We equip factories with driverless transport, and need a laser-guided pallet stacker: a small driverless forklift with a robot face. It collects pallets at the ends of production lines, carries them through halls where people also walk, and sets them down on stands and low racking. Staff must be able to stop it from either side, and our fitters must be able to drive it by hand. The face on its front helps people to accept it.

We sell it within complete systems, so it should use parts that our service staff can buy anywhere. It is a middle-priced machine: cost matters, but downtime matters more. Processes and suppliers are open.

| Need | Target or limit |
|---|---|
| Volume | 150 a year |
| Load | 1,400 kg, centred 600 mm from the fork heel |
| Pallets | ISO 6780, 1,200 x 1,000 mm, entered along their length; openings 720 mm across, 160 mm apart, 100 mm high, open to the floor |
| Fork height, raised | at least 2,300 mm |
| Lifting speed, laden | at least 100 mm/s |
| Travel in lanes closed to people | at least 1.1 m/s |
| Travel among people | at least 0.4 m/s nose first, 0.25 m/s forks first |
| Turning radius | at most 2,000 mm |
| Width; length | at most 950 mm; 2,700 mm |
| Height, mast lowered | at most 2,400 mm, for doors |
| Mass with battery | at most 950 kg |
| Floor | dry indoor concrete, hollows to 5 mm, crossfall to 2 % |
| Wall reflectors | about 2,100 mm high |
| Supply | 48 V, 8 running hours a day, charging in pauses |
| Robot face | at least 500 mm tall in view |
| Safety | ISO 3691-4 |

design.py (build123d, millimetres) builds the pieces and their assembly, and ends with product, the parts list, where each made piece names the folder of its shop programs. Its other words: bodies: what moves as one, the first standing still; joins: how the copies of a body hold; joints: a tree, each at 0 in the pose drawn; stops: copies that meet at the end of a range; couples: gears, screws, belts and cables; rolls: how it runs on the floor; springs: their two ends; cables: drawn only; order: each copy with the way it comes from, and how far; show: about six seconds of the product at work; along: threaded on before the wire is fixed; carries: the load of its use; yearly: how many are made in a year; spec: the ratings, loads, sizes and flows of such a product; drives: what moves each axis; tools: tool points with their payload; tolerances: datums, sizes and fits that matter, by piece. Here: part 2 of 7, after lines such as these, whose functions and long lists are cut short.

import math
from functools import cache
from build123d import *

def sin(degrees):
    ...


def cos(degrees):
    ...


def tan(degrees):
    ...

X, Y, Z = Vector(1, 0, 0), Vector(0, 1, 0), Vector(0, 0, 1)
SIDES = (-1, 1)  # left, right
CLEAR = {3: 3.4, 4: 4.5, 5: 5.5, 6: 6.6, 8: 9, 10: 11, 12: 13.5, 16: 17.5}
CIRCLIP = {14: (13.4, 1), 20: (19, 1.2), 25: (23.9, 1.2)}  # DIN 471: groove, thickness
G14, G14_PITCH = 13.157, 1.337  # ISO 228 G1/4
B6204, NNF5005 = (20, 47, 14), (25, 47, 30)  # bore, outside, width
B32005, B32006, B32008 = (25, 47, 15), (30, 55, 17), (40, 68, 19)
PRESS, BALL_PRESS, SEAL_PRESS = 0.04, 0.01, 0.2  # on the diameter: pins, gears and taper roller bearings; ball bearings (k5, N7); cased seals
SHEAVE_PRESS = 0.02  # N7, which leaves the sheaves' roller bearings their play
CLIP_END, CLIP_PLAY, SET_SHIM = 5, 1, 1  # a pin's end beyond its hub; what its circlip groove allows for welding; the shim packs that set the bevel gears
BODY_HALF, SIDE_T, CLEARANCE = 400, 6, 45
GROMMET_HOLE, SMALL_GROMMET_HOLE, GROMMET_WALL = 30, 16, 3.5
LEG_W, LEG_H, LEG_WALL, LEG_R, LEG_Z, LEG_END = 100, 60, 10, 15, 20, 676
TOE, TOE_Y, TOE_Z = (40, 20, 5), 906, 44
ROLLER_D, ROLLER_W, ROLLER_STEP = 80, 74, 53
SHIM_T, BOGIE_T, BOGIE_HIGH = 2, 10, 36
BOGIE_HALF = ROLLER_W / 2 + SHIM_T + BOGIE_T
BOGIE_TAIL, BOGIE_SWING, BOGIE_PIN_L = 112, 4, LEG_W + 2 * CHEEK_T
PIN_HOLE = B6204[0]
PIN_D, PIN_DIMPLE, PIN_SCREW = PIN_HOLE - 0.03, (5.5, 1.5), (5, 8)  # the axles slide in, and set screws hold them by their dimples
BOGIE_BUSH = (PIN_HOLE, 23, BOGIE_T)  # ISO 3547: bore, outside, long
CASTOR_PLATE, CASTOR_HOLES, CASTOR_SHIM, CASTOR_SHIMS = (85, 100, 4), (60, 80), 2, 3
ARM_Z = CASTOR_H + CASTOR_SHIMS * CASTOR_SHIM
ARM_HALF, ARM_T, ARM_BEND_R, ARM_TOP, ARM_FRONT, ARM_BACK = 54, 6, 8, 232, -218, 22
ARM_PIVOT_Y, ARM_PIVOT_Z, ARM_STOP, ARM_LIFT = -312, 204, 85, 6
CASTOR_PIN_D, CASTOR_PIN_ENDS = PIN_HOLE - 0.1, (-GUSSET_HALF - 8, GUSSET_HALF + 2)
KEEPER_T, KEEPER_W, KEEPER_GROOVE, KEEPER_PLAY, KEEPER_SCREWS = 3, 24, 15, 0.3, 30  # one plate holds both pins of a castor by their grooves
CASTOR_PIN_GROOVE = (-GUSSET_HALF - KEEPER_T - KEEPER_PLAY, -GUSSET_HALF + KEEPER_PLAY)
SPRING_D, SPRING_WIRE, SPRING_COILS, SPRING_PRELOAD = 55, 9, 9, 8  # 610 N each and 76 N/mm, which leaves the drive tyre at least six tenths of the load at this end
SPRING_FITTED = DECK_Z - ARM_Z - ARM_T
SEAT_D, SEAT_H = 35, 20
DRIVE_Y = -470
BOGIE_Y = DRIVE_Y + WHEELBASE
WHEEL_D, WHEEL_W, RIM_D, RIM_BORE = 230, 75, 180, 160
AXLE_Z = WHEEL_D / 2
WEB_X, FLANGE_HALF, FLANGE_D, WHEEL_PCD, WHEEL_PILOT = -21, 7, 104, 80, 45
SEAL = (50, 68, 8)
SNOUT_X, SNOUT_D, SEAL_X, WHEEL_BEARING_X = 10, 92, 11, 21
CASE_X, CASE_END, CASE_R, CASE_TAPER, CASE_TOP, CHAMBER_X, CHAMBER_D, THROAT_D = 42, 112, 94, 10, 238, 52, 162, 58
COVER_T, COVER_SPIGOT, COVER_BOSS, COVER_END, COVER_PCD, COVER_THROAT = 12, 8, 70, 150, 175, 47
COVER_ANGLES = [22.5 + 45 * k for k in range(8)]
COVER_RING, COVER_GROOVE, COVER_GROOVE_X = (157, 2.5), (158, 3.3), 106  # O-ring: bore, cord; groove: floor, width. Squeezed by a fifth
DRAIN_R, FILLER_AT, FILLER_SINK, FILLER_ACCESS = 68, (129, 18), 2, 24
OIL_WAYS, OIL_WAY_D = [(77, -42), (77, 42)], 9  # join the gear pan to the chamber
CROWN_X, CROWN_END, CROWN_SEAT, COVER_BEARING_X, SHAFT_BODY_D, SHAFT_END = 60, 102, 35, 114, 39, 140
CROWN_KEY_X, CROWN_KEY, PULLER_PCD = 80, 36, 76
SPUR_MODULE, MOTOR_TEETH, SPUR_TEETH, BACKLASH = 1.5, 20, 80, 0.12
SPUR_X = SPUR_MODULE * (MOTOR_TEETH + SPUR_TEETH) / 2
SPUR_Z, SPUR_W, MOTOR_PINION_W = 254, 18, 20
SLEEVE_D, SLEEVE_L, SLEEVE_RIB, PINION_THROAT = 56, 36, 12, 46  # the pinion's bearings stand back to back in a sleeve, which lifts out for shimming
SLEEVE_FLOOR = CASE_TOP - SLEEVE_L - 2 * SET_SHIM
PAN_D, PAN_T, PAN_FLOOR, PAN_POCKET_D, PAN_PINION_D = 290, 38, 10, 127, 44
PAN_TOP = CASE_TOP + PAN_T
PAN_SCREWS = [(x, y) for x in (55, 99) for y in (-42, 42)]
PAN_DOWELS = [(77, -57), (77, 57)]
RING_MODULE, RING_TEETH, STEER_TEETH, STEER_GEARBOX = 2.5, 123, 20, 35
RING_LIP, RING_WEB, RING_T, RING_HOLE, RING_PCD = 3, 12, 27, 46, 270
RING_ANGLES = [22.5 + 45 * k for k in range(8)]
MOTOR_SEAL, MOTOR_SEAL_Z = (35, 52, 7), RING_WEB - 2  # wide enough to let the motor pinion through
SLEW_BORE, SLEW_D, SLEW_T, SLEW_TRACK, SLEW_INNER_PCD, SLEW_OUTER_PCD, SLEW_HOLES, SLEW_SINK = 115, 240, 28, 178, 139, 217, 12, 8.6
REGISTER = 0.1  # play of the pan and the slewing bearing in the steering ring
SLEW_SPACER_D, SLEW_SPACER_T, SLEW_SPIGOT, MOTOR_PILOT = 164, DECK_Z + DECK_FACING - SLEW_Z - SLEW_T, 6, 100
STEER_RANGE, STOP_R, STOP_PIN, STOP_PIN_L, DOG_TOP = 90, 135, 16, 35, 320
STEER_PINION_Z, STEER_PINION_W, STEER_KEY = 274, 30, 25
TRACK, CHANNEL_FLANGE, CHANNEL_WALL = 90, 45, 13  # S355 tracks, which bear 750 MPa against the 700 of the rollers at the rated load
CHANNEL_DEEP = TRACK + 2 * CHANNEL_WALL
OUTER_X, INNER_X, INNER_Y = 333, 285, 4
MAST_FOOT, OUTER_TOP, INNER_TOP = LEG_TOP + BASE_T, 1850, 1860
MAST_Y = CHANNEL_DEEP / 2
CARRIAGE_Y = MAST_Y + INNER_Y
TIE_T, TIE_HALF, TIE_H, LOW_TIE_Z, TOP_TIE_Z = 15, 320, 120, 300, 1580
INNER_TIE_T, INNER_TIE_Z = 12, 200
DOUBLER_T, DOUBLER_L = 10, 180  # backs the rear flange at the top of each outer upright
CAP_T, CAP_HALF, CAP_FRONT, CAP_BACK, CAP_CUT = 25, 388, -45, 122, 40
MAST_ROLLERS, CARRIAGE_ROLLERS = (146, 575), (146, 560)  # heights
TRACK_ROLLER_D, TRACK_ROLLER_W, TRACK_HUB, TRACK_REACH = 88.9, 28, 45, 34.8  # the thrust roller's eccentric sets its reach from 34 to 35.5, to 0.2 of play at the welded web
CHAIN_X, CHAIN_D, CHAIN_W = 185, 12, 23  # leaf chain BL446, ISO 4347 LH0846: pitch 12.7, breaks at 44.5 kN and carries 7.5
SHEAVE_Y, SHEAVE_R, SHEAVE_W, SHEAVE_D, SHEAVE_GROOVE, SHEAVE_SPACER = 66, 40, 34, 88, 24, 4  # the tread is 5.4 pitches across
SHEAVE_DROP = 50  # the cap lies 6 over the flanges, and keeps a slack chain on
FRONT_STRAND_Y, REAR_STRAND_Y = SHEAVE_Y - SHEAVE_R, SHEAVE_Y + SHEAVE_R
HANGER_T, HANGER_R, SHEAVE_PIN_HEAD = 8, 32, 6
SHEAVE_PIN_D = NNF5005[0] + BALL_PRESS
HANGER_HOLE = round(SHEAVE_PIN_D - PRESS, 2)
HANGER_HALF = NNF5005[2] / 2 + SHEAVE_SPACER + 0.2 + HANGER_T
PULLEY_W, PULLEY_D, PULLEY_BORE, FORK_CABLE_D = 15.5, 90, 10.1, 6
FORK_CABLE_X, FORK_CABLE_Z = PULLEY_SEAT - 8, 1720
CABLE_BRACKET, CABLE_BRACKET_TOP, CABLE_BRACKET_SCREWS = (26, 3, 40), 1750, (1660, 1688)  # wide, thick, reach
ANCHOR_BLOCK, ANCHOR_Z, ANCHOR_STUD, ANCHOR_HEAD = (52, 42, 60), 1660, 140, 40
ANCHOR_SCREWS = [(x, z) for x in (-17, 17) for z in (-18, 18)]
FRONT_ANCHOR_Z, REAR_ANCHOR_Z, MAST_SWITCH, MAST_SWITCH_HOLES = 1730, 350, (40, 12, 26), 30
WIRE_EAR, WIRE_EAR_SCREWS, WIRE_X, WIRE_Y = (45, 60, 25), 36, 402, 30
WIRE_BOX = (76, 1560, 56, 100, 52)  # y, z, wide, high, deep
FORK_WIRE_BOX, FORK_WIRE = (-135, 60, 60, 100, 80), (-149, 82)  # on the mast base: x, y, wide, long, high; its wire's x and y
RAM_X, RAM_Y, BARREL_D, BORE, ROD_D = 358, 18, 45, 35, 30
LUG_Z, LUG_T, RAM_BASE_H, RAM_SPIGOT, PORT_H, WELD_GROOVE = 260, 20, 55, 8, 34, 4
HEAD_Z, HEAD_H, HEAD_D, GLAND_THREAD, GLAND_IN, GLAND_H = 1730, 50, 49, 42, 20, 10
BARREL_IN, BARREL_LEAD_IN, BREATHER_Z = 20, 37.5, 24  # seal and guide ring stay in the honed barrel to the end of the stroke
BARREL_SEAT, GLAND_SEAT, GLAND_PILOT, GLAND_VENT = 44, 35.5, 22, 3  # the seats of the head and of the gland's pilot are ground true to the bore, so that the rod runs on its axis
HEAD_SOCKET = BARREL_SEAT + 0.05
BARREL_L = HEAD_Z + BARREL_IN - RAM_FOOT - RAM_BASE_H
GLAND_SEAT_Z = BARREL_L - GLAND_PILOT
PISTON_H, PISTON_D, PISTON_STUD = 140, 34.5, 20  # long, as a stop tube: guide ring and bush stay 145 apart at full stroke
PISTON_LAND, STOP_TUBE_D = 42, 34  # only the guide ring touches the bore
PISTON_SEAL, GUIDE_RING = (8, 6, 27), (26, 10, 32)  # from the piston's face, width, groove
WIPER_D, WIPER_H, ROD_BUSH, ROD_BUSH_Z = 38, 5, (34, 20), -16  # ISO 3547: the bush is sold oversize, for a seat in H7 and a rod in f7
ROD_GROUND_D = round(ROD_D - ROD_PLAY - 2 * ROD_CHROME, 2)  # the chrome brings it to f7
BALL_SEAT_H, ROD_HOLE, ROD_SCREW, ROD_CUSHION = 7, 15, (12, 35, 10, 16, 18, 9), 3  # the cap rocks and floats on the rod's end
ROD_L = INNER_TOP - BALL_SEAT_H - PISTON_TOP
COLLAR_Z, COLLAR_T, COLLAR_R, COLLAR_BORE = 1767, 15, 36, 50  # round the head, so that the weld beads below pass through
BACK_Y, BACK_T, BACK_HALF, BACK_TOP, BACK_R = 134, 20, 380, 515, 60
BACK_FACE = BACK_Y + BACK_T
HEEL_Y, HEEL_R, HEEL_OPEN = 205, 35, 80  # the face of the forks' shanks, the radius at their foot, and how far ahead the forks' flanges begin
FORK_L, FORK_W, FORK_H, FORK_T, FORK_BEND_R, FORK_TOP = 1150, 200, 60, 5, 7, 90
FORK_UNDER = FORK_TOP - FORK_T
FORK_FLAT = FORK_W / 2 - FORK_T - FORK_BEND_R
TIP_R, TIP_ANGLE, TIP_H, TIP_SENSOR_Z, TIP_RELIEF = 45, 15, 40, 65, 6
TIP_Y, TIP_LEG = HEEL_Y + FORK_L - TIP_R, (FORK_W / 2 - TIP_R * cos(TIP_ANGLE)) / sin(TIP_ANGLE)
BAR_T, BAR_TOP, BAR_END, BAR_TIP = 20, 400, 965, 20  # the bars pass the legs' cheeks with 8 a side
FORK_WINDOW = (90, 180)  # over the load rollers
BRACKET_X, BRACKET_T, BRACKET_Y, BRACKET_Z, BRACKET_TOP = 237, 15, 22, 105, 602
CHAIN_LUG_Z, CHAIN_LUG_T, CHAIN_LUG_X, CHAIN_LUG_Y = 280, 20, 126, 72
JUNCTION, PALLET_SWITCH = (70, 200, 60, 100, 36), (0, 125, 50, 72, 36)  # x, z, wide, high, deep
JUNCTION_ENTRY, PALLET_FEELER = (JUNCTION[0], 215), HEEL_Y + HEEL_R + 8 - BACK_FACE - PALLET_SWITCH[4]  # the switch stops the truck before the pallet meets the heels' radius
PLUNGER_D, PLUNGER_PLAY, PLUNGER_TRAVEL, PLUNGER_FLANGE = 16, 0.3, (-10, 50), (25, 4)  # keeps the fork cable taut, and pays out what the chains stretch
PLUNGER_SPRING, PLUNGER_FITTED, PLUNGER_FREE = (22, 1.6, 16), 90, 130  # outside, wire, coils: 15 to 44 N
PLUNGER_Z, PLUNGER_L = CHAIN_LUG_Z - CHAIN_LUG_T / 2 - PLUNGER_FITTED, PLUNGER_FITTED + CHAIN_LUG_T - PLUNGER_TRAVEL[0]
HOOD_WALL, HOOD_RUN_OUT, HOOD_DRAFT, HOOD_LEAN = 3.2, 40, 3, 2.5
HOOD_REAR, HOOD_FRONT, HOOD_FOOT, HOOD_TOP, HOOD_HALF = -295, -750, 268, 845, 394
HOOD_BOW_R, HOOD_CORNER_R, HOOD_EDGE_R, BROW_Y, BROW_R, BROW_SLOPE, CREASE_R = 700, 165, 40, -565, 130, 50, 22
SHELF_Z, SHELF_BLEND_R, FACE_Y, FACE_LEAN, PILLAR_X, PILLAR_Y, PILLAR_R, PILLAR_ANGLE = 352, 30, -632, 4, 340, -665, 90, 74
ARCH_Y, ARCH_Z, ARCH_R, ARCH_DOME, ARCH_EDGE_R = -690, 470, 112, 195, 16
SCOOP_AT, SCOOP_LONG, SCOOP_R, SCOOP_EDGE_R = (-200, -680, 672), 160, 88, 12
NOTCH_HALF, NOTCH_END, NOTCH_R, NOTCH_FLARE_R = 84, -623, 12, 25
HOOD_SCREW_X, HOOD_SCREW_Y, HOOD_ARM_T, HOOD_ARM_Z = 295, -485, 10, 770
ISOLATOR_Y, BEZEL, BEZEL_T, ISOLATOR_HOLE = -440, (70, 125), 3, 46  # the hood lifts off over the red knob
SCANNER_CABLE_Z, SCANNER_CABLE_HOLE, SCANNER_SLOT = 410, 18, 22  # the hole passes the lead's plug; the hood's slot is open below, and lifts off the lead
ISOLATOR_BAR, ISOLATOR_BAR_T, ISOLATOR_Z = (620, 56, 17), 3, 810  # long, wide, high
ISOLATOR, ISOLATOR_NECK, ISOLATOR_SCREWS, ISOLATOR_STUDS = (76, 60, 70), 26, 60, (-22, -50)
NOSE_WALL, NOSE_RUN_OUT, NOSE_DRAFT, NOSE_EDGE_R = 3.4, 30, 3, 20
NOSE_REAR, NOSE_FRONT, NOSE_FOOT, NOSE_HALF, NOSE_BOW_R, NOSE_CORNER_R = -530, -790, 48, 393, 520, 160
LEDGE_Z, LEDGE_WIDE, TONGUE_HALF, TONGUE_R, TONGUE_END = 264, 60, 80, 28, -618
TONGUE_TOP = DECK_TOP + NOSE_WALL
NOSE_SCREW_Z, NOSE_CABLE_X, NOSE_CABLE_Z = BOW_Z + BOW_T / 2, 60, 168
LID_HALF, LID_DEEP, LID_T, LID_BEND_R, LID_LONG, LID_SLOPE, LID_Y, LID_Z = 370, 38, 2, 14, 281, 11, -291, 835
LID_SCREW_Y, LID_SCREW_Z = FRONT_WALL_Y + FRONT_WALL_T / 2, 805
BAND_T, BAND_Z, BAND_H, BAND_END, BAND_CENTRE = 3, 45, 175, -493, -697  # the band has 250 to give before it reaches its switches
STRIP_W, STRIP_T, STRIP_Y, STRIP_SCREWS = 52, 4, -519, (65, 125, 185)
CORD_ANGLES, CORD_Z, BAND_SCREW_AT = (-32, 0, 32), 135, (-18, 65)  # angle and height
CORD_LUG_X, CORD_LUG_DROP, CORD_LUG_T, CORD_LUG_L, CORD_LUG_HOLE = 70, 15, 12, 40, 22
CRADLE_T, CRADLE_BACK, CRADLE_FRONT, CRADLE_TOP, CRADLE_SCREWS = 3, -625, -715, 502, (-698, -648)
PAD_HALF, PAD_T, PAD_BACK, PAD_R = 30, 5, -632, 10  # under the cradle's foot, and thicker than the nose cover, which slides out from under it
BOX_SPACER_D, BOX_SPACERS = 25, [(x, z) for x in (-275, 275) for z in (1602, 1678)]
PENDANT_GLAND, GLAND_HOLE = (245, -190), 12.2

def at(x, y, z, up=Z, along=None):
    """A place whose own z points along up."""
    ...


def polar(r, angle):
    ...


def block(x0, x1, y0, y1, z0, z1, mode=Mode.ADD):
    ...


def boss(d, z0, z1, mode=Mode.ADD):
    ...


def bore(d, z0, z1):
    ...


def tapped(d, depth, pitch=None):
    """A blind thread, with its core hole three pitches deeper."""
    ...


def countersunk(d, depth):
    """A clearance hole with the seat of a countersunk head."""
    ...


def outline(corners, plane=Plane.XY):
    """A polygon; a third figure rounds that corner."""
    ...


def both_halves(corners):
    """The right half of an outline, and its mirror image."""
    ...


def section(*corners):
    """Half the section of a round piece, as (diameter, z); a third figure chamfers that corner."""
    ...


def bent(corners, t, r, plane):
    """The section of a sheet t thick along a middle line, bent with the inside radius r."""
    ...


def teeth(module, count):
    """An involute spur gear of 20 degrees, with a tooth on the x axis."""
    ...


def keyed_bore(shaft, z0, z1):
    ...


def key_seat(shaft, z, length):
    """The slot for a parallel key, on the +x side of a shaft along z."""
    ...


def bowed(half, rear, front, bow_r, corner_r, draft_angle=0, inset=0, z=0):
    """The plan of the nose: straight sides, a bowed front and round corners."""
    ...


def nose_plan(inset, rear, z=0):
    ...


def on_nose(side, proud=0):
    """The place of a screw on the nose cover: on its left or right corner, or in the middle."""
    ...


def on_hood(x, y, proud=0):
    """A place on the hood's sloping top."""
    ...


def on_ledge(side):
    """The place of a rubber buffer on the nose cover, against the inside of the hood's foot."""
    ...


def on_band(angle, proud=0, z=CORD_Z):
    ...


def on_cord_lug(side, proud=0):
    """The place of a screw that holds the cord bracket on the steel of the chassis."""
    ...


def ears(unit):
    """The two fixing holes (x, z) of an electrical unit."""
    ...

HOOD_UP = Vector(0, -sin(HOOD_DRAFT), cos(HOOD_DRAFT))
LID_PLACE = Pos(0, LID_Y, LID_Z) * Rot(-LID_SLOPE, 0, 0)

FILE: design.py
@cache
def make_bogie_plate():  # its tail swings inside the leg's toe
    floor, roof = (TOE_Z + way * (TOE[0] / 2 - TOE[2]) - ROLLER_D / 2 for way in SIDES)
    low = (floor + BOGIE_TAIL * sin(BOGIE_SWING)) / cos(BOGIE_SWING)
    high = (roof - BOGIE_TAIL * sin(BOGIE_SWING)) / cos(BOGIE_SWING)
    nose, half = ROLLER_STEP + BOGIE_HIGH / 2, BOGIE_HIGH / 2
    with BuildPart() as plate:
        extrude(outline([(-nose, -half, 16), (nose, -half, 16), (nose + 20, low, 10), (BOGIE_TAIL, low), (BOGIE_TAIL, high), (nose + 20, high, 10), (nose, half, 16), (-nose, half, 16)], Plane.YZ), amount=BOGIE_T / 2, both=True)
        with Locations(at(0, 0, 0, X)):
            Hole(BOGIE_BUSH[1] / 2)
            with GridLocations(2 * ROLLER_STEP, 0, 2, 1):
                Hole(PIN_HOLE / 2)
        with GridLocations(0, 2 * ROLLER_STEP, 1, 2):
            bore(5, -half, 0)  # M5, for the roller pins' set screws
    return plate.part


def axle(length):
    """Each end lies in a plate, whose set screw enters a dimple on the side that carries no load."""
    with BuildPart() as pin:
        revolve(section((0, -length / 2), (PIN_D, -length / 2, 1), (PIN_D, length / 2, 1), (0, length / 2)), Axis.Z)
        with Locations(*[at(0, -PIN_D / 2, way * (length - BOGIE_T) / 2, -Y) for way in SIDES]):
            bore(PIN_DIMPLE[0], 0, -PIN_DIMPLE[1])
    return pin.part


@cache
def make_roller_pin():
    return axle(2 * BOGIE_HALF)


@cache
def make_bogie_pin():
    return axle(BOGIE_PIN_L)


@cache
def make_castor_arm():  # about its pivot
    web, top, mid = ARM_Z - ARM_PIVOT_Z, ARM_TOP - ARM_PIVOT_Z, ARM_HALF - ARM_T / 2
    with BuildPart() as arm:
        extrude(bent([(-mid, top), (-mid, web + ARM_T / 2), (mid, web + ARM_T / 2), (mid, top)], ARM_T, ARM_BEND_R, Plane.XZ), amount=300, both=True)
        extrude(outline([(ARM_BACK, web - 5), (ARM_BACK, top, 20), (-ARM_STOP - 40, top, 40), (ARM_FRONT, web + 38, 8), (ARM_FRONT, web - 5)], Plane.YZ), amount=ARM_HALF, both=True, mode=Mode.INTERSECT)
        with Locations(at(0, 0, 0, X)):
            Hole(PIN_HOLE / 2)
        with Locations(at(0, -ARM_STOP, -ARM_LIFT / 2, X)):
            Hole((CASTOR_PIN_D + ARM_LIFT) / 2)  # the stop pin lies at its top
        with Locations((0, DRIVE_Y - ARM_PIVOT_Y, web)):
            with GridLocations(*CASTOR_HOLES, 2, 2):
                Hole(CLEAR[8] / 2)
    return arm.part


@cache
def make_castor_pin():  # it is drawn out toward the middle of the truck
    d, (inner, outer), groove = CASTOR_PIN_D, CASTOR_PIN_ENDS, CASTOR_PIN_GROOVE
    with BuildPart() as pin:
        revolve(section((0, inner), (d, inner, 0.8), (d, groove[0]), (KEEPER_GROOVE, groove[0]), (KEEPER_GROOVE, groove[1]), (d, groove[1]), (d, outer, 1), (0, outer)), Axis.Z)
        with Locations(at(0, 0, inner, -Z)):
            tapped(8, 16)  # for a puller
    return pin.part


@cache
def make_pin_keeper():
    with BuildPart() as keeper:
        rounded(ARM_STOP - KEEPER_GROOVE - 2 * KEEPER_PLAY, KEEPER_W, 2, 0, KEEPER_T)
        with GridLocations(KEEPER_SCREWS, 0, 2, 1):
            Hole(CLEAR[6] / 2)
    return keeper.part


@cache
def make_castor_shim():  # the pack sets the castor to the height of the drive wheel, and one shim comes out for every 2 mm that the tyre wears
    with BuildPart() as shim:
        with BuildSketch():
            RectangleRounded(*CASTOR_PLATE[:2], 8)
            with GridLocations(*CASTOR_HOLES, 2, 2):
                Circle(CLEAR[8] / 2, mode=Mode.SUBTRACT)
        extrude(amount=CASTOR_SHIM)
    return shim.part


@cache
def make_spring_seat():
    with BuildPart() as seat:
        boss(SEAT_D, 0, SEAT_H)
    return seat.part


@cache
def make_castor_spring():
    with BuildPart() as spring:
        boss(SPRING_D, 0, SPRING_FITTED)
        Hole(SPRING_D / 2 - SPRING_WIRE)
    return spring.part


# ---------------------------------------------------------------- drive unit, all

def case_outline():
    """The gear case, seen along the wheel shaft."""
    top, (y, z) = CASE_TOP - AXLE_Z, polar(CASE_R, CASE_TAPER)
    half = y - (top - z) * tan(CASE_TAPER)
    with BuildSketch(Plane.YZ.offset(CASE_X)) as body:
        with BuildLine():
            ThreePointArc((-y, z), (0, -CASE_R), (y, z))
            Polyline(*both_halves([(y, z), (half, top)]))
        make_face()
    return body.sketch


@cache
def make_gear_case():
    """About the wheel's centre; the wheel shaft runs along x."""
    top = CASE_TOP - AXLE_Z
    with BuildPart() as case:
        extrude(case_outline(), amount=CASE_END - CASE_X, dir=X)
        with Locations(at(0, 0, 0, X)):
            boss(SNOUT_D, SNOUT_X, CASE_X)
            bore(B32008[1] - PRESS, SNOUT_X, WHEEL_BEARING_X + B32008[2])
            bore(THROAT_D, SNOUT_X, CHAMBER_X)
            bore(CHAMBER_D, CHAMBER_X, CASE_END)
        with Locations((SPUR_X, 0, 0)):
            bore(SLEEVE_D, SLEEVE_FLOOR - AXLE_Z, top)
            bore(PINION_THROAT, 0, top)
        mouths = [case.faces().sort_by(axis)[end] for axis, end in ((Axis.X, 0), (Axis.X, -1), (Axis.Z, -1))]
        chamfer([edge for face in mouths for edge in face.inner_wires()[0].edges()], 1)  # lead bearing, O-ring and sleeve in
        with Locations(*[at(CASE_END, *polar(COVER_PCD / 2, a), X) for a in COVER_ANGLES]):
            tapped(6, 16)
        with Locations(*OIL_WAYS):
            bore(OIL_WAY_D, 0, top)
        with Locations(*[(x, y, top) for x, y in PAN_SCREWS]):
            tapped(10, 23)
        with Locations(*[(x, y, top) for x, y in PAN_DOWELS]):
            bore(8, 0, -14)
    return case.part


@cache
def make_pinion_sleeve():
    half, rib, seat, fit = SLEEVE_L / 2, SLEEVE_RIB / 2, B32005[1] - PRESS, SLEEVE_D - 0.03
    with BuildPart() as sleeve:
        revolve(section((seat, -half, 0.5), (fit, -half, 0.5), (fit, half, 0.5), (seat, half, 0.5), (seat, rib), (B32005[1] - 6, rib), (B32005[1] - 6, -rib), (seat, -rib)), Axis.Z)
    return sleeve.part


@cache
def make_gear_cover():
    """Along the wheel shaft, from the wheel's centre."""
    spigot, face, fit, (floor, wide) = CASE_END - COVER_SPIGOT, CASE_END + COVER_T, CHAMBER_D - 0.05, COVER_GROOVE
    groove = [(fit, COVER_GROOVE_X), (floor, COVER_GROOVE_X), (floor, COVER_GROOVE_X + wide), (fit, COVER_GROOVE_X + wide)]
    with BuildPart() as cover:
        revolve(section((COVER_THROAT, spigot), (fit, spigot, 0.5), *groove, (fit, CASE_END), (2 * CASE_R, CASE_END), (2 * CASE_R, face, 1), (COVER_BOSS, face), (COVER_BOSS, COVER_END, 1),
                        (B32006[1] - PRESS, COVER_END, 0.5), (B32006[1] - PRESS, COVER_BEARING_X), (COVER_THROAT, COVER_BEARING_X)), Axis.Z)
        with Locations(*[polar(COVER_PCD / 2, a) for a in COVER_ANGLES]):
            bore(CLEAR[6], spigot, face)
        with Locations((0, -DRAIN_R)):
            bore(G14, spigot, face)  # G1/4, drain
    return cover.part


@cache
def make_wheel_shaft():
    pilot, seat, crown, journal = WHEEL_PILOT - 0.05, B32008[0] + PRESS, CROWN_SEAT + PRESS, B32006[0] + BALL_PRESS
    with BuildPart() as shaft:
        revolve(section((0, WEB_X + 4), (pilot, WEB_X + 4, 1), (pilot, -FLANGE_HALF), (FLANGE_D, -FLANGE_HALF, 0.5), (FLANGE_D, FLANGE_HALF, 0.5), (SEAL[0], FLANGE_HALF), (SEAL[0], WHEEL_BEARING_X, 0.5),
                        (seat, WHEEL_BEARING_X), (seat, CASE_X - 2), (SHAFT_BODY_D, CASE_X), (SHAFT_BODY_D, CROWN_X - SET_SHIM), (crown, CROWN_X - SET_SHIM), (crown, CROWN_END - 1, 0.5), (journal, CROWN_END - 1),
                        (journal, SHAFT_END, 1), (0, SHAFT_END)), Axis.Z)  # ends in M30 x 1.5
        with PolarLocations(WHEEL_PCD / 2, 6):
            bore(10, -FLANGE_HALF, FLANGE_HALF)  # M10
        key_seat(CROWN_SEAT, CROWN_KEY_X, CROWN_KEY)
    return shaft.part


@cache
def make_wheel_hub():
    half = WHEEL_W / 2
    with BuildPart() as hub:
        revolve(section((WHEEL_PILOT, WEB_X), (RIM_BORE, WEB_X), (RIM_BORE, -half, 1), (RIM_D, -half, 1), (RIM_D, half, 1), (RIM_BORE, half, 1), (RIM_BORE, -FLANGE_HALF), (WHEEL_PILOT, -FLANGE_HALF, 0.5)), Axis.Z)
        with PolarLocations(WHEEL_PCD / 2, 6):
            Hole(CLEAR[10] / 2)
    return hub.part


@cache
def make_gear_pan():
    with BuildPart() as pan:
        boss(PAN_D - REGISTER, -PAN_T, 0)
        chamfer(pan.edges().group_by(Axis.Z)[-1], 0.5)
        bore(PAN_PINION_D, PAN_FLOOR - PAN_T, 0)
        with Locations((SPUR_X, 0)):
            bore(PAN_POCKET_D, PAN_FLOOR - PAN_T, 0)
            Hole(PINION_THROAT / 2)
        with Locations(*[(x, y, PAN_FLOOR - PAN_T) for x, y in PAN_SCREWS]):
            countersunk(10, PAN_FLOOR)
        with Locations(*PAN_DOWELS):
            Hole(8 / 2)
        with Locations(*OIL_WAYS):
            Hole(OIL_WAY_D / 2)
        with Locations(*[polar(RING_PCD / 2, a) for a in RING_ANGLES]):
            tapped(8, 21)
    return pan.part


def spur_gear(module, count, wide, shaft):
    with BuildPart() as gear:
        extrude(teeth(module, count), amount=wide, dir=Z)
        keyed_bore(shaft, 0, wide)
    return gear.part


@cache
def make_motor_pinion():
    return spur_gear(SPUR_MODULE, MOTOR_TEETH, MOTOR_PINION_W, 14)


@cache
def make_spur_wheel():
    with BuildPart() as wheel:
        add(spur_gear(SPUR_MODULE, SPUR_TEETH, SPUR_W, 20))
        with GridLocations(0, PULLER_PCD, 1, 2):
            Hole(8 / 2)  # M8, for a puller
    return wheel.part


@cache
def make_steering_pinion():
    return spur_gear(RING_MODULE, STEER_TEETH, STEER_PINION_W, 20)


@cache
def make_steering_ring():
    """Also the lid of the gear pan, whose top is z = 0."""
    with BuildPart() as ring:
        extrude(Pos(Z=-RING_LIP) * teeth(RING_MODULE, RING_TEETH), amount=RING_LIP + RING_T, dir=Z)
        bore(PAN_D, -RING_LIP, 0)
        bore(SLEW_D + REGISTER, RING_WEB, RING_T)
        bore(SLEW_TRACK + 12, RING_WEB - 2, RING_T)  # clears the bearing's inner ring
        bore(MOTOR_SEAL[1], MOTOR_SEAL_Z - MOTOR_SEAL[2], RING_T)
        Hole(RING_HOLE / 2)
        with Locations(FILLER_AT):
            bore(19, RING_T - FILLER_SINK, RING_T)  # sinks the plug's head under the stop pins
            Hole(G14 / 2)  # G1/4, filler
        with PolarLocations(SLEW_OUTER_PCD / 2, SLEW_HOLES):
            Hole(8 / 2)  # M8
        with Locations((0, 0, RING_T)):
            with Locations(*[polar(RING_PCD / 2, a) for a in RING_ANGLES]):
                CounterBoreHole(CLEAR[8] / 2, 15 / 2, 9)
            with Locations(polar(STOP_R, 90)):
                bore(STOP_PIN, 0, DOG_TOP - STOP_PIN_L - PAN_TOP - RING_T)
    return ring.part


@cache
def make_slewing_spacer():
    """Its spigots centre the slewing bearing on the drive plate, and its bore centres the motor."""
    fit, low, top, high = SLEW_BORE - 0.05, -SLEW_SPIGOT, SLEW_SPACER_T, SLEW_SPACER_T + SLEW_SPIGOT
    with BuildPart() as spacer:
        revolve(section((MOTOR_PILOT, low, 2), (fit, low, 1), (fit, 0), (SLEW_SPACER_D, 0, 0.5), (SLEW_SPACER_D, top, 0.5), (fit, top), (fit, high, 1), (MOTOR_PILOT, high, 1)), Axis.Z)
        with PolarLocations(SLEW_INNER_PCD / 2, SLEW_HOLES):
            Hole(CLEAR[8] / 2)
    return spacer.part


# ---------------------------------------------------------------- mast

def channel(length):
    """An upright along z: the back of its web on x = 0, its flanges toward +x."""
    with BuildSketch() as profile:
        Rectangle(CHANNEL_FLANGE, CHANNEL_DEEP, align=(Align.MIN, Align.CENTER))
        with Locations((CHANNEL_WALL, 0)):
            Rectangle(CHANNEL_FLANGE, CHANNEL_DEEP - 2 * CHANNEL_WALL, align=(Align.MIN, Align.CENTER), mode=Mode.SUBTRACT)
    extrude(profile.sketch, amount=length)


@cache
def make_outer_upright_left():
    with BuildPart() as upright:
        channel(OUTER_TOP - MAST_FOOT)
    return upright.part


@cache
def make_outer_upright_right():
    with BuildPart() as upright:
        mirror(make_outer_upright_left(), Plane.YZ)
        with Locations(*[at(0, y - MAST_Y, z - MAST_FOOT, X) for y, z in ears(WIRE_BOX)]):
            bore(5, 0, -CHANNEL_WALL)  # M5, height encoder
    return upright.part


@cache
def make_inner_upright_left():
    with BuildPart() as upright:
        channel(INNER_TOP - MAST_FOOT)
        with Locations(*[at(0, -INNER_Y, z - MAST_FOOT, X) for z in MAST_ROLLERS]):
            bore(TRACK_HUB, 0, CHANNEL_WALL)
    return upright.part


@cache
def make_inner_upright_right():
    with BuildPart() as upright:
        mirror(make_inner_upright_left(), Plane.YZ)
    return upright.part


@cache
def make_upright_doubler():
    with BuildPart() as doubler:
        block(-CHANNEL_FLANGE / 2, CHANNEL_FLANGE / 2, 0, DOUBLER_T, -DOUBLER_L, 0)
    return doubler.part


@cache
def make_lower_tie():
    with BuildPart() as tie:
        block(-TIE_HALF, TIE_HALF, -TIE_T, 0, 0, TIE_H)
        with Locations((0, -TIE_T / 2, TIE_H)):
            with GridLocations(MAST_SWITCH_HOLES, 0, 2, 1):
                tapped(4, 10)
    return tie.part


@cache
def make_top_tie():
    with BuildPart() as tie:
        block(-TIE_HALF, TIE_HALF, -TIE_T, 0, 0, TIE_H)
        with Locations(*[at(x, 0, z - TOP_TIE_Z, Y) for x, z in BOX_SPACERS]):
            Hole(10 / 2)  # M10
        with Locations(*[at(side * CHAIN_X + x, 0, ANCHOR_Z + z - TOP_TIE_Z, Y) for side in SIDES for x, z in ANCHOR_SCREWS]):
            Hole(10 / 2)  # M10
        with Locations(*[at(FORK_CABLE_X, 0, z - TOP_TIE_Z, Y) for z in CABLE_BRACKET_SCREWS]):
            Hole(5 / 2)  # M5
        with Locations(at(0, -TIE_T / 2, 0, -Z)):
            with GridLocations(MAST_SWITCH_HOLES, 0, 2, 1):
                tapped(4, 10)
    return tie.part


@cache
def make_inner_tie():
    with BuildPart() as tie:
        block(CHANNEL_FLANGE - INNER_X, INNER_X - CHANNEL_FLANGE, 0, INNER_TIE_T, 0, TIE_H)
    return tie.part


@cache
def make_mast_cap():
    with BuildPart() as cap:
        extrude(outline(both_halves([(CAP_HALF - CAP_CUT, CAP_FRONT, 20), (CAP_HALF, CAP_FRONT + CAP_CUT - 5, 12), (CAP_HALF, CAP_BACK - CAP_CUT, 12), (CAP_HALF - CAP_CUT, CAP_BACK, 20)])), amount=CAP_T, dir=Z)
        with Locations(*[(side * RAM_X, RAM_Y, CAP_T) for side in SIDES]):
            Hole(ROD_HOLE / 2)
        with Locations(*[at(CAP_HALF, WIRE_Y + way * WIRE_EAR_SCREWS / 2, CAP_T / 2, X) for way in SIDES]):
            tapped(6, 12)
    return cap.part


@cache
def make_wire_ear():
    long, wide, high = WIRE_EAR
    with BuildPart() as ear:
        block(0, long, -wide / 2, wide / 2, 0, high)
        with Locations(*[at(long, way * WIRE_EAR_SCREWS / 2, high / 2, X) for way in SIDES]):
            CounterBoreHole(CLEAR[6] / 2, 11 / 2, 15)
        with Locations(at(WIRE_X - CAP_HALF, 0, 0, -Z)):
            tapped(6, 12)
    return ear.part


@cache
def make_sheave_hanger():
    with BuildPart() as hanger:
        with BuildSketch(Plane.YZ):
            Circle(HANGER_R)
            Rectangle(2 * HANGER_R, SHEAVE_DROP, align=(Align.CENTER, Align.MIN))
            Circle(HANGER_HOLE / 2, mode=Mode.SUBTRACT)
        extrude(amount=HANGER_T / 2, both=True)
    return hanger.part


@cache
def make_sheave():
    half, tread, groove, shoulder = SHEAVE_W / 2, 2 * SHEAVE_R - CHAIN_D, SHEAVE_GROOVE / 2, -NNF5005[2] / 2
    seat, clear = NNF5005[1] - SHEAVE_PRESS, NNF5005[1] - 5
    with BuildPart() as sheave:
        revolve(section((clear, -half), (SHEAVE_D, -half, 1), (SHEAVE_D, -groove), (tread, -groove), (tread, groove), (SHEAVE_D, groove), (SHEAVE_D, half, 1), (seat, half, 0.5),
                        (seat, shoulder), (clear, shoulder)), Axis.Z)
    return sheave.part


@cache
def make_sheave_pin():
    d, (groove, clip), held, end = SHEAVE_PIN_D, CIRCLIP[25], 2 * HANGER_HALF + CLIP_PLAY, 2 * HANGER_HALF + CLIP_END
    with BuildPart() as pin:
        revolve(section((0, -SHEAVE_PIN_HEAD), (32, -SHEAVE_PIN_HEAD, 0.5), (32, 0), (d, 0), (d, held), (groove, held), (groove, held + clip + 0.1), (d, held + clip + 0.1), (d, end, 0.8), (0, end)), Axis.Z)
        with Locations(at(0, 0, -SHEAVE_PIN_HEAD, -Z)):
            tapped(8, 16)
    return pin.part


@cache
def make_cable_pulley():
    half, tread, groove = PULLEY_W / 2, 2 * SHEAVE_R - FORK_CABLE_D, FORK_CABLE_D / 2 + 1
    with BuildPart() as pulley:
        revolve(section((PULLEY_BORE, -half), (PULLEY_D, -half, 0.5), (PULLEY_D, -groove), (tread, -groove), (tread, groove), (PULLEY_D, groove), (PULLEY_D, half, 0.5), (PULLEY_BORE, half)), Axis.Z)
    return pulley.part


@cache
def make_cable_bracket():  # its gland holds the fork cable upright, plumb under the pulley's edge, and takes the plunger's pull
    (wide, t, reach), screws = CABLE_BRACKET, [z - CABLE_BRACKET_TOP for z in CABLE_BRACKET_SCREWS]
    with BuildPart() as bracket:
        extrude(bent([(t / 2, screws[0] - 10), (t / 2, -t / 2), (reach, -t / 2)], t, t, Plane.YZ), amount=wide / 2, both=True)
        with Locations((0, FRONT_STRAND_Y)):
            Hole(GLAND_HOLE / 2)
        with Locations(at(0, 0, FORK_CABLE_Z - CABLE_BRACKET_TOP, Y)):
            Hole(SMALL_GROMMET_HOLE / 2)
        with Locations(*[at(0, 0, z, Y) for z in screws]):
            Hole(CLEAR[5] / 2)
    return bracket.part


@cache
def make_anchor_block():
    wide, deep, high = ANCHOR_BLOCK
    with BuildPart() as anchor:
        block(-wide / 2, wide / 2, 0, deep, -high / 2, high / 2)
        with Locations((0, FRONT_STRAND_Y)):
            Hole(CLEAR[16] / 2)
        with Locations(*[at(x, 0, z, Y) for x, z in ANCHOR_SCREWS]):
            Hole(CLEAR[10] / 2)
    return anchor.part


@cache
def make_cylinder_lug():  # about the cylinder's axis
    with BuildPart() as lug:
        extrude(outline([(OUTER_X - RAM_X, -RAM_Y), (26, -RAM_Y, 8), (26, 26, 8), (OUTER_X - RAM_X, 70)]), amount=LUG_T, dir=Z)
        Hole(CLEAR[12] / 2)
    return lug.part


@cache
def make_cylinder_collar():
    """Open toward the upright, whose web closes it."""
    web = OUTER_X - RAM_X
    with BuildPart() as collar:
        with BuildSketch():
            add(outline([(web, -COLLAR_R), (COLLAR_R, -COLLAR_R, 26), (COLLAR_R, COLLAR_R, 26), (web, COLLAR_R)]))
            Circle(COLLAR_BORE / 2, mode=Mode.SUBTRACT)
            Rectangle(2 * COLLAR_R, 22, align=(Align.MAX, Align.CENTER), mode=Mode.SUBTRACT)
        extrude(amount=COLLAR_T / 2, both=True)
        with Locations(at(0, 0, 0, X)):
            bore(8, 0, COLLAR_R)  # M8, for the screw that steadies the head
    return collar.part


@cache
def make_cylinder_base():  # bevelled for a full weld to the barrel, which its spigot backs
    with BuildPart() as base:
        revolve(section((0, 0), (BARREL_D, 0, 0.5), (BARREL_D, RAM_BASE_H, WELD_GROOVE), (BORE - 0.1, RAM_BASE_H), (BORE - 0.1, RAM_BASE_H + RAM_SPIGOT, 1), (0, RAM_BASE_H + RAM_SPIGOT)), Axis.Z)
        bore(8, PORT_H, RAM_BASE_H + RAM_SPIGOT)
        with Locations(at(0, 0, 0, -Z)):
            tapped(12, 18)
        with Locations(at(0, -BARREL_D / 2, PORT_H, -Y)):
            bore(20, 0, -2.5)  # seat of the port's seal
            bore(G14, 0, -16)  # G1/4
            bore(11.8, 0, -BARREL_D / 2 - 5)
    return base.part


@cache
def make_cylinder_barrel():
    with BuildPart() as barrel:
        revolve(section((BORE, 0), (BARREL_D, 0), (BARREL_D, BARREL_L - BARREL_IN), (BARREL_SEAT, BARREL_L - BARREL_IN), (BARREL_SEAT, BARREL_L),
                        (GLAND_SEAT, BARREL_L, (BARREL_LEAD_IN - GLAND_SEAT) / 2), (GLAND_SEAT, GLAND_SEAT_Z), (BORE, GLAND_SEAT_Z - 1)), Axis.Z)
    return barrel.part


@cache
def make_cylinder_head():
    """A sleeve that is welded over the barrel's end."""
    thread, minor, socket = HEAD_H - GLAND_IN - 2, GLAND_THREAD - 1.6, HEAD_SOCKET
    with BuildPart() as head:
        revolve(section((socket, 0), (HEAD_D, 0, 0.5), (HEAD_D, HEAD_H, 0.5), (GLAND_THREAD, HEAD_H), (GLAND_THREAD, thread), (minor, thread), (minor, BARREL_IN), (socket, BARREL_IN)), Axis.Z)  # M42 x 1.5
        with Locations(at(0, HEAD_D / 2, BREATHER_Z, Y)):
            bore(5, 0, -HEAD_D / 2)  # M5, vents the rod side
    return head.part


@cache
def make_cylinder_gland():
    lip, bush, relief, wiper = ROD_D + 0.6, ROD_BUSH[0], GLAND_THREAD - 2.4, GLAND_H - WIPER_H
    pilot, end = GLAND_SEAT - 0.05, -GLAND_IN - GLAND_PILOT
    with BuildPart() as gland:
        revolve(section((lip, end), (pilot, end, 0.5), (pilot, -GLAND_IN), (GLAND_THREAD, -GLAND_IN, 1), (GLAND_THREAD, -3), (relief, -3), (relief, 0), (HEAD_D, 0), (HEAD_D, GLAND_H, 1),
                        (WIPER_D, GLAND_H, 0.5), (WIPER_D, wiper), (bush, wiper, 0.5), (bush, ROD_BUSH_Z), (lip, ROD_BUSH_Z)), Axis.Z)
        with Locations(*[at(side * HEAD_D / 2, 0, 4, X * side) for side in SIDES]):
            bore(4, 0, -3)  # for a hook spanner
        with Locations(at(0, 0, BREATHER_Z - HEAD_H, X)):
            bore(GLAND_VENT, 0, pilot)  # lets the rod side breathe past the pilot
    return gland.part


@cache
def make_piston():
    grooves = [c for start, wide, d in (PISTON_SEAL, GUIDE_RING) for c in ((PISTON_D, start), (d, start), (d, start + wide), (PISTON_D, start + wide))]
    with BuildPart() as piston:
        revolve(section((0, 0), (PISTON_D, 0, 1), *grooves, (PISTON_D, PISTON_LAND), (STOP_TUBE_D, PISTON_LAND + 1), (STOP_TUBE_D, PISTON_H),
                        (9.4, PISTON_H), (9.4, PISTON_H + 4), (12, PISTON_H + 4), (12, PISTON_H + PISTON_STUD, 1), (0, PISTON_H + PISTON_STUD)), Axis.Z)  # M12
    return piston.part


@cache
def make_piston_rod():
    with BuildPart() as rod:
        boss(ROD_GROUND_D, 0, ROD_L)
        with Locations(at(0, 0, 0, -Z)):
            tapped(12, 24)
        with Locations((0, 0, ROD_L)):
            tapped(10, 20)
    return rod.part


# ---------------------------------------------------------------- carriage

@cache
def make_carriage_plate():
    with BuildPart() as plate:
        extrude(outline(both_halves([(BACK_HALF, FORK_UNDER, 8), (BACK_HALF, BACK_TOP, BACK_R)]), Plane.XZ), amount=BACK_T, dir=Y)
        with BuildSketch(Plane.XZ):
            with Locations((0, 375)):
                RectangleRounded(260, 170, 30)
            with Locations(JUNCTION_ENTRY):
                Circle(GROMMET_HOLE / 2)
            with Locations(*ears(JUNCTION), *ears(PALLET_SWITCH)):
                Circle(5 / 2)  # M5
        extrude(amount=-BACK_T, mode=Mode.SUBTRACT)
    return plate.part

@cache
def make_roller_bracket():
    low, high = CARRIAGE_ROLLERS
    with BuildPart() as bracket:
        extrude(outline([(BACK_Y, BRACKET_Z), (BACK_Y, BACK_TOP - 15), (CARRIAGE_Y + 30, BRACKET_TOP, 30), (BRACKET_Y, BRACKET_TOP, 30), (BRACKET_Y, BRACKET_Z, 30)], Plane.YZ), amount=BRACKET_T / 2, both=True)
        with Locations(*[at(0, CARRIAGE_Y, z, X) for z in CARRIAGE_ROLLERS]):
            Hole(TRACK_HUB / 2)
    return bracket.part


@cache
def make_chain_lug():  # the right one guides the cable's plunger, the left one carries the height wire's eye
    bracket = BRACKET_X - BRACKET_T
    with BuildPart() as lug:
        extrude(outline([(CHAIN_LUG_X, BACK_Y), (CHAIN_LUG_X, CHAIN_LUG_Y, 10), (bracket, CHAIN_LUG_Y), (bracket, BACK_Y)]), amount=CHAIN_LUG_T / 2, both=True)
        with Locations((CHAIN_X, REAR_STRAND_Y)):
            Hole(CLEAR[16] / 2)
        with Locations((FORK_CABLE_X, REAR_STRAND_Y)):
            Hole(PLUNGER_D / 2)
        with Locations((-FORK_WIRE[0], FORK_WIRE[1])):
            Hole(6 / 2)  # M6
    return lug.part


@cache
def make_cable_plunger():  # about the seat of its spring
    (flange, thick), stem, stop = PLUNGER_FLANGE, PLUNGER_D - PLUNGER_PLAY, PLUNGER_FITTED - PLUNGER_TRAVEL[1]
    with BuildPart() as plunger:
        revolve(section((0, -thick), (flange, -thick), (flange, 0), (PLUNGER_D + 2, 0), (PLUNGER_D + 2, stop), (stem, stop), (stem, PLUNGER_L, 0.5), (0, PLUNGER_L)), Axis.Z)
        Hole(10.5 / 2)
        bore(12, PLUNGER_L - 12, PLUNGER_L)  # M12 x 1.5, for the cable's gland
    return plunger.part


@cache
def make_plunger_spring():
    outside, wire, coils = PLUNGER_SPRING
    with BuildPart() as spring:
        boss(outside, 0, PLUNGER_FITTED)
        Hole(outside / 2 - wire)
    return spring.part


@cache
def make_fork_bar():  # blade and shank are one plate, so that no weld crosses the heel
    step, knee = HEEL_Y + HEEL_OPEN, FORK_TOP + 3 * HEEL_R
    blade = [(BACK_Y, FORK_UNDER), (BACK_Y, LEG_Z, HEEL_R), (step + 50, LEG_Z, 300), (BAR_END, FORK_UNDER - BAR_TIP, 5), (BAR_END, FORK_UNDER), (step, FORK_UNDER), (step, FORK_TOP)]
    shank = [(HEEL_Y, FORK_TOP, HEEL_R), (HEEL_Y, knee, 200), (BACK_FACE + BAR_TIP, BAR_TOP, 10), (BACK_FACE, BAR_TOP), (BACK_FACE, FORK_UNDER)]
    with BuildPart() as bar:
        extrude(outline([*blade, *shank], Plane.YZ), amount=BAR_T / 2, both=True)
    return bar.part


@cache
def make_fork():  # about the heel's top edge; its tongue runs on between the bars to the carriage plate
    mid, centre = (FORK_W - FORK_T) / 2, TIP_Y - HEEL_Y
    flanged = centre + (TIP_R - FORK_T) * sin(TIP_ANGLE) - TIP_LEG * cos(TIP_ANGLE)
    (x, y), root = polar(TIP_R, TIP_ANGLE), flanged + TIP_RELIEF
    with BuildPart() as fork:
        extrude(bent([(-mid, -FORK_H), (-mid, -FORK_T / 2), (mid, -FORK_T / 2), (mid, -FORK_H)], FORK_T, FORK_BEND_R, Plane.XZ.offset(-HEEL_OPEN)), amount=flanged - HEEL_OPEN, dir=Y)
        block(BAR_T - FORK_FLAT, FORK_FLAT - BAR_T, BACK_FACE - HEEL_Y, HEEL_OPEN, -FORK_T, 0)
        with BuildSketch():
            with Locations((0, BOGIE_Y - HEEL_Y)):
                RectangleRounded(*FORK_WINDOW, 20)
        extrude(amount=-FORK_T, mode=Mode.SUBTRACT)
        extrude(outline([(flanged - 50, -FORK_H), (flanged, -FORK_H), (flanged, -TIP_H - FORK_T)], Plane.YZ), amount=FORK_W, both=True, mode=Mode.SUBTRACT)
        with BuildSketch():
            Polygon(*both_halves([(FORK_FLAT, flanged), (FORK_FLAT, root), (x + (centre + y - root) * tan(TIP_ANGLE), root), (x, centre + y)]), align=None)
            with Locations((0, centre)):
                Circle(TIP_R)
        extrude(amount=-FORK_T)
    return fork.part


@cache
def make_fork_tip():
    r = TIP_R - FORK_T / 2
    with BuildPart() as tip:
        with BuildSketch():
            with BuildLine():
                nose = CenterArc((0, 0), r, TIP_ANGLE, 180 - 2 * TIP_ANGLE)
                PolarLine(nose @ 0, TIP_LEG, TIP_ANGLE - 90)
                PolarLine(nose @ 1, TIP_LEG, -TIP_ANGLE - 90)
            trace(line_width=FORK_T)
        extrude(amount=TIP_H, dir=-Z)
        with Locations(at(0, TIP_R, TIP_SENSOR_Z - FORK_UNDER, Y)):
            Hole(18 / 2, 2 * FORK_T)  # M18 x 1
    return tip.part


# ---------------------------------------------------------------- covers

def hood_face(inset):
    """The room in front of the hood: its hollow face between two pillars, the arch for the scanner, and the shelf."""
    low, wing = SHELF_Z - 30, (PILLAR_X + 400 * cos(PILLAR_ANGLE), PILLAR_Y + 400 * sin(PILLAR_ANGLE))
    facing = lambda shapes: [s for s in shapes if abs(s.center().X) < wing[0] - 20 and s.center().Y > HOOD_FRONT - 50]
    with BuildPart() as room:
        with BuildSketch(Plane.XY.offset(low)) as plan:
            with BuildLine():
                ThreePointArc((-PILLAR_X, PILLAR_Y), (0, FACE_Y), (PILLAR_X, PILLAR_Y))
                Polyline(*both_halves([(PILLAR_X, PILLAR_Y), wing, (wing[0], HOOD_FRONT - 150)]))
            make_face()
            fillet([v for v in plan.vertices() if abs(abs(v.X) - PILLAR_X) < 1], PILLAR_R)
            if inset:
                offset(amount=inset / cos(FACE_LEAN), kind=Kind.INTERSECTION)
        extrude(amount=HOOD_TOP + 60 - low, dir=Z)
        draft(facing(room.faces().filter_by(lambda f: abs(f.normal_at().Z) < 0.01)), Plane.XY.offset(low), -FACE_LEAN)
        with BuildSketch(Plane.YZ.shift_origin((0, ARCH_Y, ARCH_Z))):
            Ellipse(ARCH_R + inset, ARCH_DOME + inset)
            Rectangle(2 * (ARCH_R + inset), ARCH_Z - low + 100, align=(Align.CENTER, Align.MAX))
            split(bisect_by=Plane.YZ, keep=Keep.BOTTOM)
        revolve(axis=Axis((0, ARCH_Y, 0), Z))
        fillet([e for e in room.edges(Select.NEW) if e.center().Z > SHELF_Z], ARCH_EDGE_R - inset)
        split(bisect_by=Plane((0, FACE_Y, SHELF_Z - inset / cos(HOOD_DRAFT)), x_dir=X, z_dir=HOOD_UP))
        fillet(facing(room.faces().sort_by(Axis.Z)[0].edges()), SHELF_BLEND_R + inset)
    return room.part


@cache
def hood_body(inset):
    """The hood as a solid, running out past its trimmed edges. Inset by the wall, it is the forming tool."""
    foot, rear = HOOD_FOOT - HOOD_RUN_OUT, HOOD_REAR + HOOD_RUN_OUT
    top = lambda y: on_hood(0, y).position.Z
    slope_end = (HOOD_FRONT - 100, top(BROW_Y) - (BROW_Y - HOOD_FRONT + 100) * tan(BROW_SLOPE))
    face = hood_face(inset)
    with BuildPart() as hood:
        extrude(bowed(HOOD_HALF, rear, HOOD_FRONT, HOOD_BOW_R, HOOD_CORNER_R, HOOD_DRAFT, inset / cos(HOOD_LEAN), foot), amount=HOOD_TOP, dir=Z)
        draft([f for f in hood.faces() if abs(f.normal_at().Z) < 0.01 and f.center().Y < rear - 1], Plane.XY.offset(foot), HOOD_LEAN)
        with BuildSketch(Plane.YZ):
            add(outline([(rear + 50, 0), (rear + 50, top(rear + 50)), (BROW_Y, top(BROW_Y), BROW_R), slope_end, (slope_end[0], 0)]))
            if inset:
                offset(amount=-inset, kind=Kind.INTERSECTION)
        extrude(amount=2 * HOOD_HALF, both=True, mode=Mode.INTERSECT)
        fillet([e for e in hood.edges(Select.NEW) if e.center().Y < rear - 1], HOOD_EDGE_R - inset)
        add(face, mode=Mode.SUBTRACT)
        fillet(hood.edges(Select.NEW), CREASE_R - inset)
        with BuildSketch(Plane(SCOOP_AT)):
            Ellipse(SCOOP_LONG + inset, SCOOP_R + inset)
            split(bisect_by=Plane.XZ)
        revolve(axis=Axis(SCOOP_AT, X), mode=Mode.SUBTRACT)
        fillet(hood.edges(Select.NEW), SCOOP_EDGE_R - inset)
    return hood.part


def hood_notch():
    """The notch for the nose cover's tongue, seen from the front."""
    return outline(both_halves([(NOTCH_HALF + 40, HOOD_FOOT - 30), (NOTCH_HALF + 40, HOOD_FOOT), (NOTCH_HALF, HOOD_FOOT, NOTCH_FLARE_R), (NOTCH_HALF, SHELF_Z + 16, NOTCH_R)]), Plane.XZ.offset(-HOOD_FRONT))


def hood_slot():
    """The slot for the safety scanner's lead, seen from the front."""
    with BuildSketch(Plane.XZ.offset(-NOTCH_END)) as slot:
        with Locations((0, (SHELF_Z - 14 + SCANNER_CABLE_Z) / 2)):
            SlotCenterToCenter(SCANNER_CABLE_Z - SHELF_Z + 14, SCANNER_SLOT, rotation=90)
    return slot.sketch


@cache
def make_hood():
    outside, inside = hood_body(0), hood_body(HOOD_WALL)
    with BuildPart() as hood:
        add(outside)
        add(inside, mode=Mode.SUBTRACT)
        split(bisect_by=Plane.XY.offset(HOOD_FOOT))
        split(bisect_by=Plane.XZ.offset(-HOOD_REAR))
        extrude(hood_notch(), amount=NOTCH_END - HOOD_FRONT, dir=Y, mode=Mode.SUBTRACT)
        with Locations(*[on_hood(side * HOOD_SCREW_X, HOOD_SCREW_Y) for side in SIDES]):
            Hole(8 / 2, 10)
        with Locations(on_hood(0, ISOLATOR_Y)):
            Hole(ISOLATOR_HOLE / 2, 10)
        extrude(hood_slot(), amount=ARCH_Y + ARCH_R + 2 * HOOD_WALL - NOTCH_END, dir=Y, mode=Mode.SUBTRACT)
    return hood.part


@cache
def make_isolator_bar():  # a channel across the hood's arms, so that isolator and cables stay on the chassis
    (long, wide, high), t = ISOLATOR_BAR, ISOLATOR_BAR_T
    mid = (wide - t) / 2
    with BuildPart() as bar:
        extrude(bent([(-mid, high), (-mid, t / 2), (mid, t / 2), (mid, high)], t, t, Plane.YZ), amount=long / 2, both=True)
        Hole(ISOLATOR_NECK / 2 + 0.5)
        with GridLocations(ISOLATOR_SCREWS, 0, 2, 1):
            Hole(CLEAR[5] / 2)
        with GridLocations(2 * HOOD_SCREW_X, 0, 2, 1):
            Hole(CLEAR[6] / 2)
    return bar.part


@cache
def make_isolator_bezel():
    with BuildPart() as bezel:
        with BuildSketch():
            SlotOverall(BEZEL[1], BEZEL[0], rotation=90)
            Circle(ISOLATOR_HOLE / 2, mode=Mode.SUBTRACT)
        extrude(amount=BEZEL_T)
    return bezel.part


@cache
def nose_body(inset):
    """The nose cover as a solid, running out past its trimmed edges."""
    foot, rear = NOSE_FOOT - NOSE_RUN_OUT, NOSE_REAR + NOSE_RUN_OUT
    tongue_top = TONGUE_HALF - (TONGUE_TOP - LEDGE_Z) * tan(NOSE_DRAFT)
    with BuildPart() as nose:
        extrude(nose_plan(inset / cos(NOSE_DRAFT), rear, foot), amount=TONGUE_TOP + 20, dir=Z)
        draft([f for f in nose.faces() if abs(f.normal_at().Z) < 0.01 and f.center().Y < rear - 1], Plane.XY.offset(foot), NOSE_DRAFT)
        with BuildSketch(Plane.XZ):
            add(outline(both_halves([(NOSE_HALF + 50, 0), (NOSE_HALF + 50, LEDGE_Z), (TONGUE_HALF, LEDGE_Z, TONGUE_R), (tongue_top, TONGUE_TOP, TONGUE_R)])))
            if inset:
                offset(amount=-inset, kind=Kind.INTERSECTION)
        extrude(amount=NOSE_FRONT, both=True, mode=Mode.INTERSECT)
        fillet([e for e in nose.edges(Select.NEW) if e.center().Y < rear - 1], NOSE_EDGE_R - inset)
    return nose.part


def nose_opening():
    """The plan of what is cut from the nose cover's top, to clear the drive and the scanner's pad."""
    half, pad = NOSE_HALF - LEDGE_WIDE, [(PAD_HALF + 2, TONGUE_END, 5), (PAD_HALF + 2, CRADLE_FRONT - 2, PAD_R + 2)]
    return outline(both_halves([(half, NOSE_REAR + 20), (half, TONGUE_END + 20, 30), (half - 110, TONGUE_END - 70, 30), (TONGUE_HALF + 40, TONGUE_END - 70, 15), (TONGUE_HALF + 40, TONGUE_END, 15), *pad]), Plane.XY.offset(LEDGE_Z - 10))


@cache
def make_nose_cover():
    outside, inside = nose_body(0), nose_body(NOSE_WALL)
    with BuildPart() as nose:
        add(outside)
        add(inside, mode=Mode.SUBTRACT)
        split(bisect_by=Plane.XY.offset(NOSE_FOOT))
        split(bisect_by=Plane.XZ.offset(-NOSE_REAR))
        extrude(nose_opening(), amount=TONGUE_TOP, dir=Z, mode=Mode.SUBTRACT)
        with Locations(*[on_nose(side) for side in (-1, 0, 1)], *[on_ledge(side) for side in SIDES]):
            Hole(8 / 2, 10)
        with Locations(*[on_cord_lug(side) for side in SIDES]):
            Hole(CORD_LUG_HOLE / 2, 15)
        with Locations(*[at(side * NOSE_CABLE_X, NOSE_FRONT + 10, NOSE_CABLE_Z, -Y) for side in SIDES]):
            Hole(10 / 2, 15)
    return nose.part


@cache
def make_battery_lid():
    """About the middle of its front edge."""
    mid = LID_HALF - LID_T / 2
    screw = (LID_PLACE.inverse() * Pos(0, LID_SCREW_Y, LID_SCREW_Z)).position
    with BuildPart() as lid:
        extrude(bent([(-mid, -LID_DEEP), (-mid, -LID_T / 2), (mid, -LID_T / 2), (mid, -LID_DEEP)], LID_T, LID_BEND_R, Plane.XZ), amount=LID_LONG, dir=Y)
        fillet(lid.edges().filter_by(Axis.X).group_by(Axis.Z)[0], 6)
        with Locations(at(*screw, X)):
            Hole(CLEAR[5] / 2)
    return lid.part


@cache
def make_bumper_band():
    r = BODY_HALF + BAND_T / 2
    with BuildPart() as band:
        with BuildSketch(Plane.XY.offset(BAND_Z)):
            with BuildLine():
                Line((-r, BAND_END), (-r, BAND_CENTRE))
                CenterArc((0, BAND_CENTRE), r, 180, 180)
                Line((r, BAND_CENTRE), (r, BAND_END))
            trace(line_width=BAND_T)
        extrude(amount=BAND_H, dir=Z)
        with Locations(*[at(0, STRIP_Y, z, X) for z in STRIP_SCREWS]):
            Hole(8 / 2)
        with Locations(*[on_band(a) for a in CORD_ANGLES], on_band(BAND_SCREW_AT[0], z=BAND_SCREW_AT[1])):
            Hole(CLEAR[6] / 2, 2 * BAND_T)
    return band.part
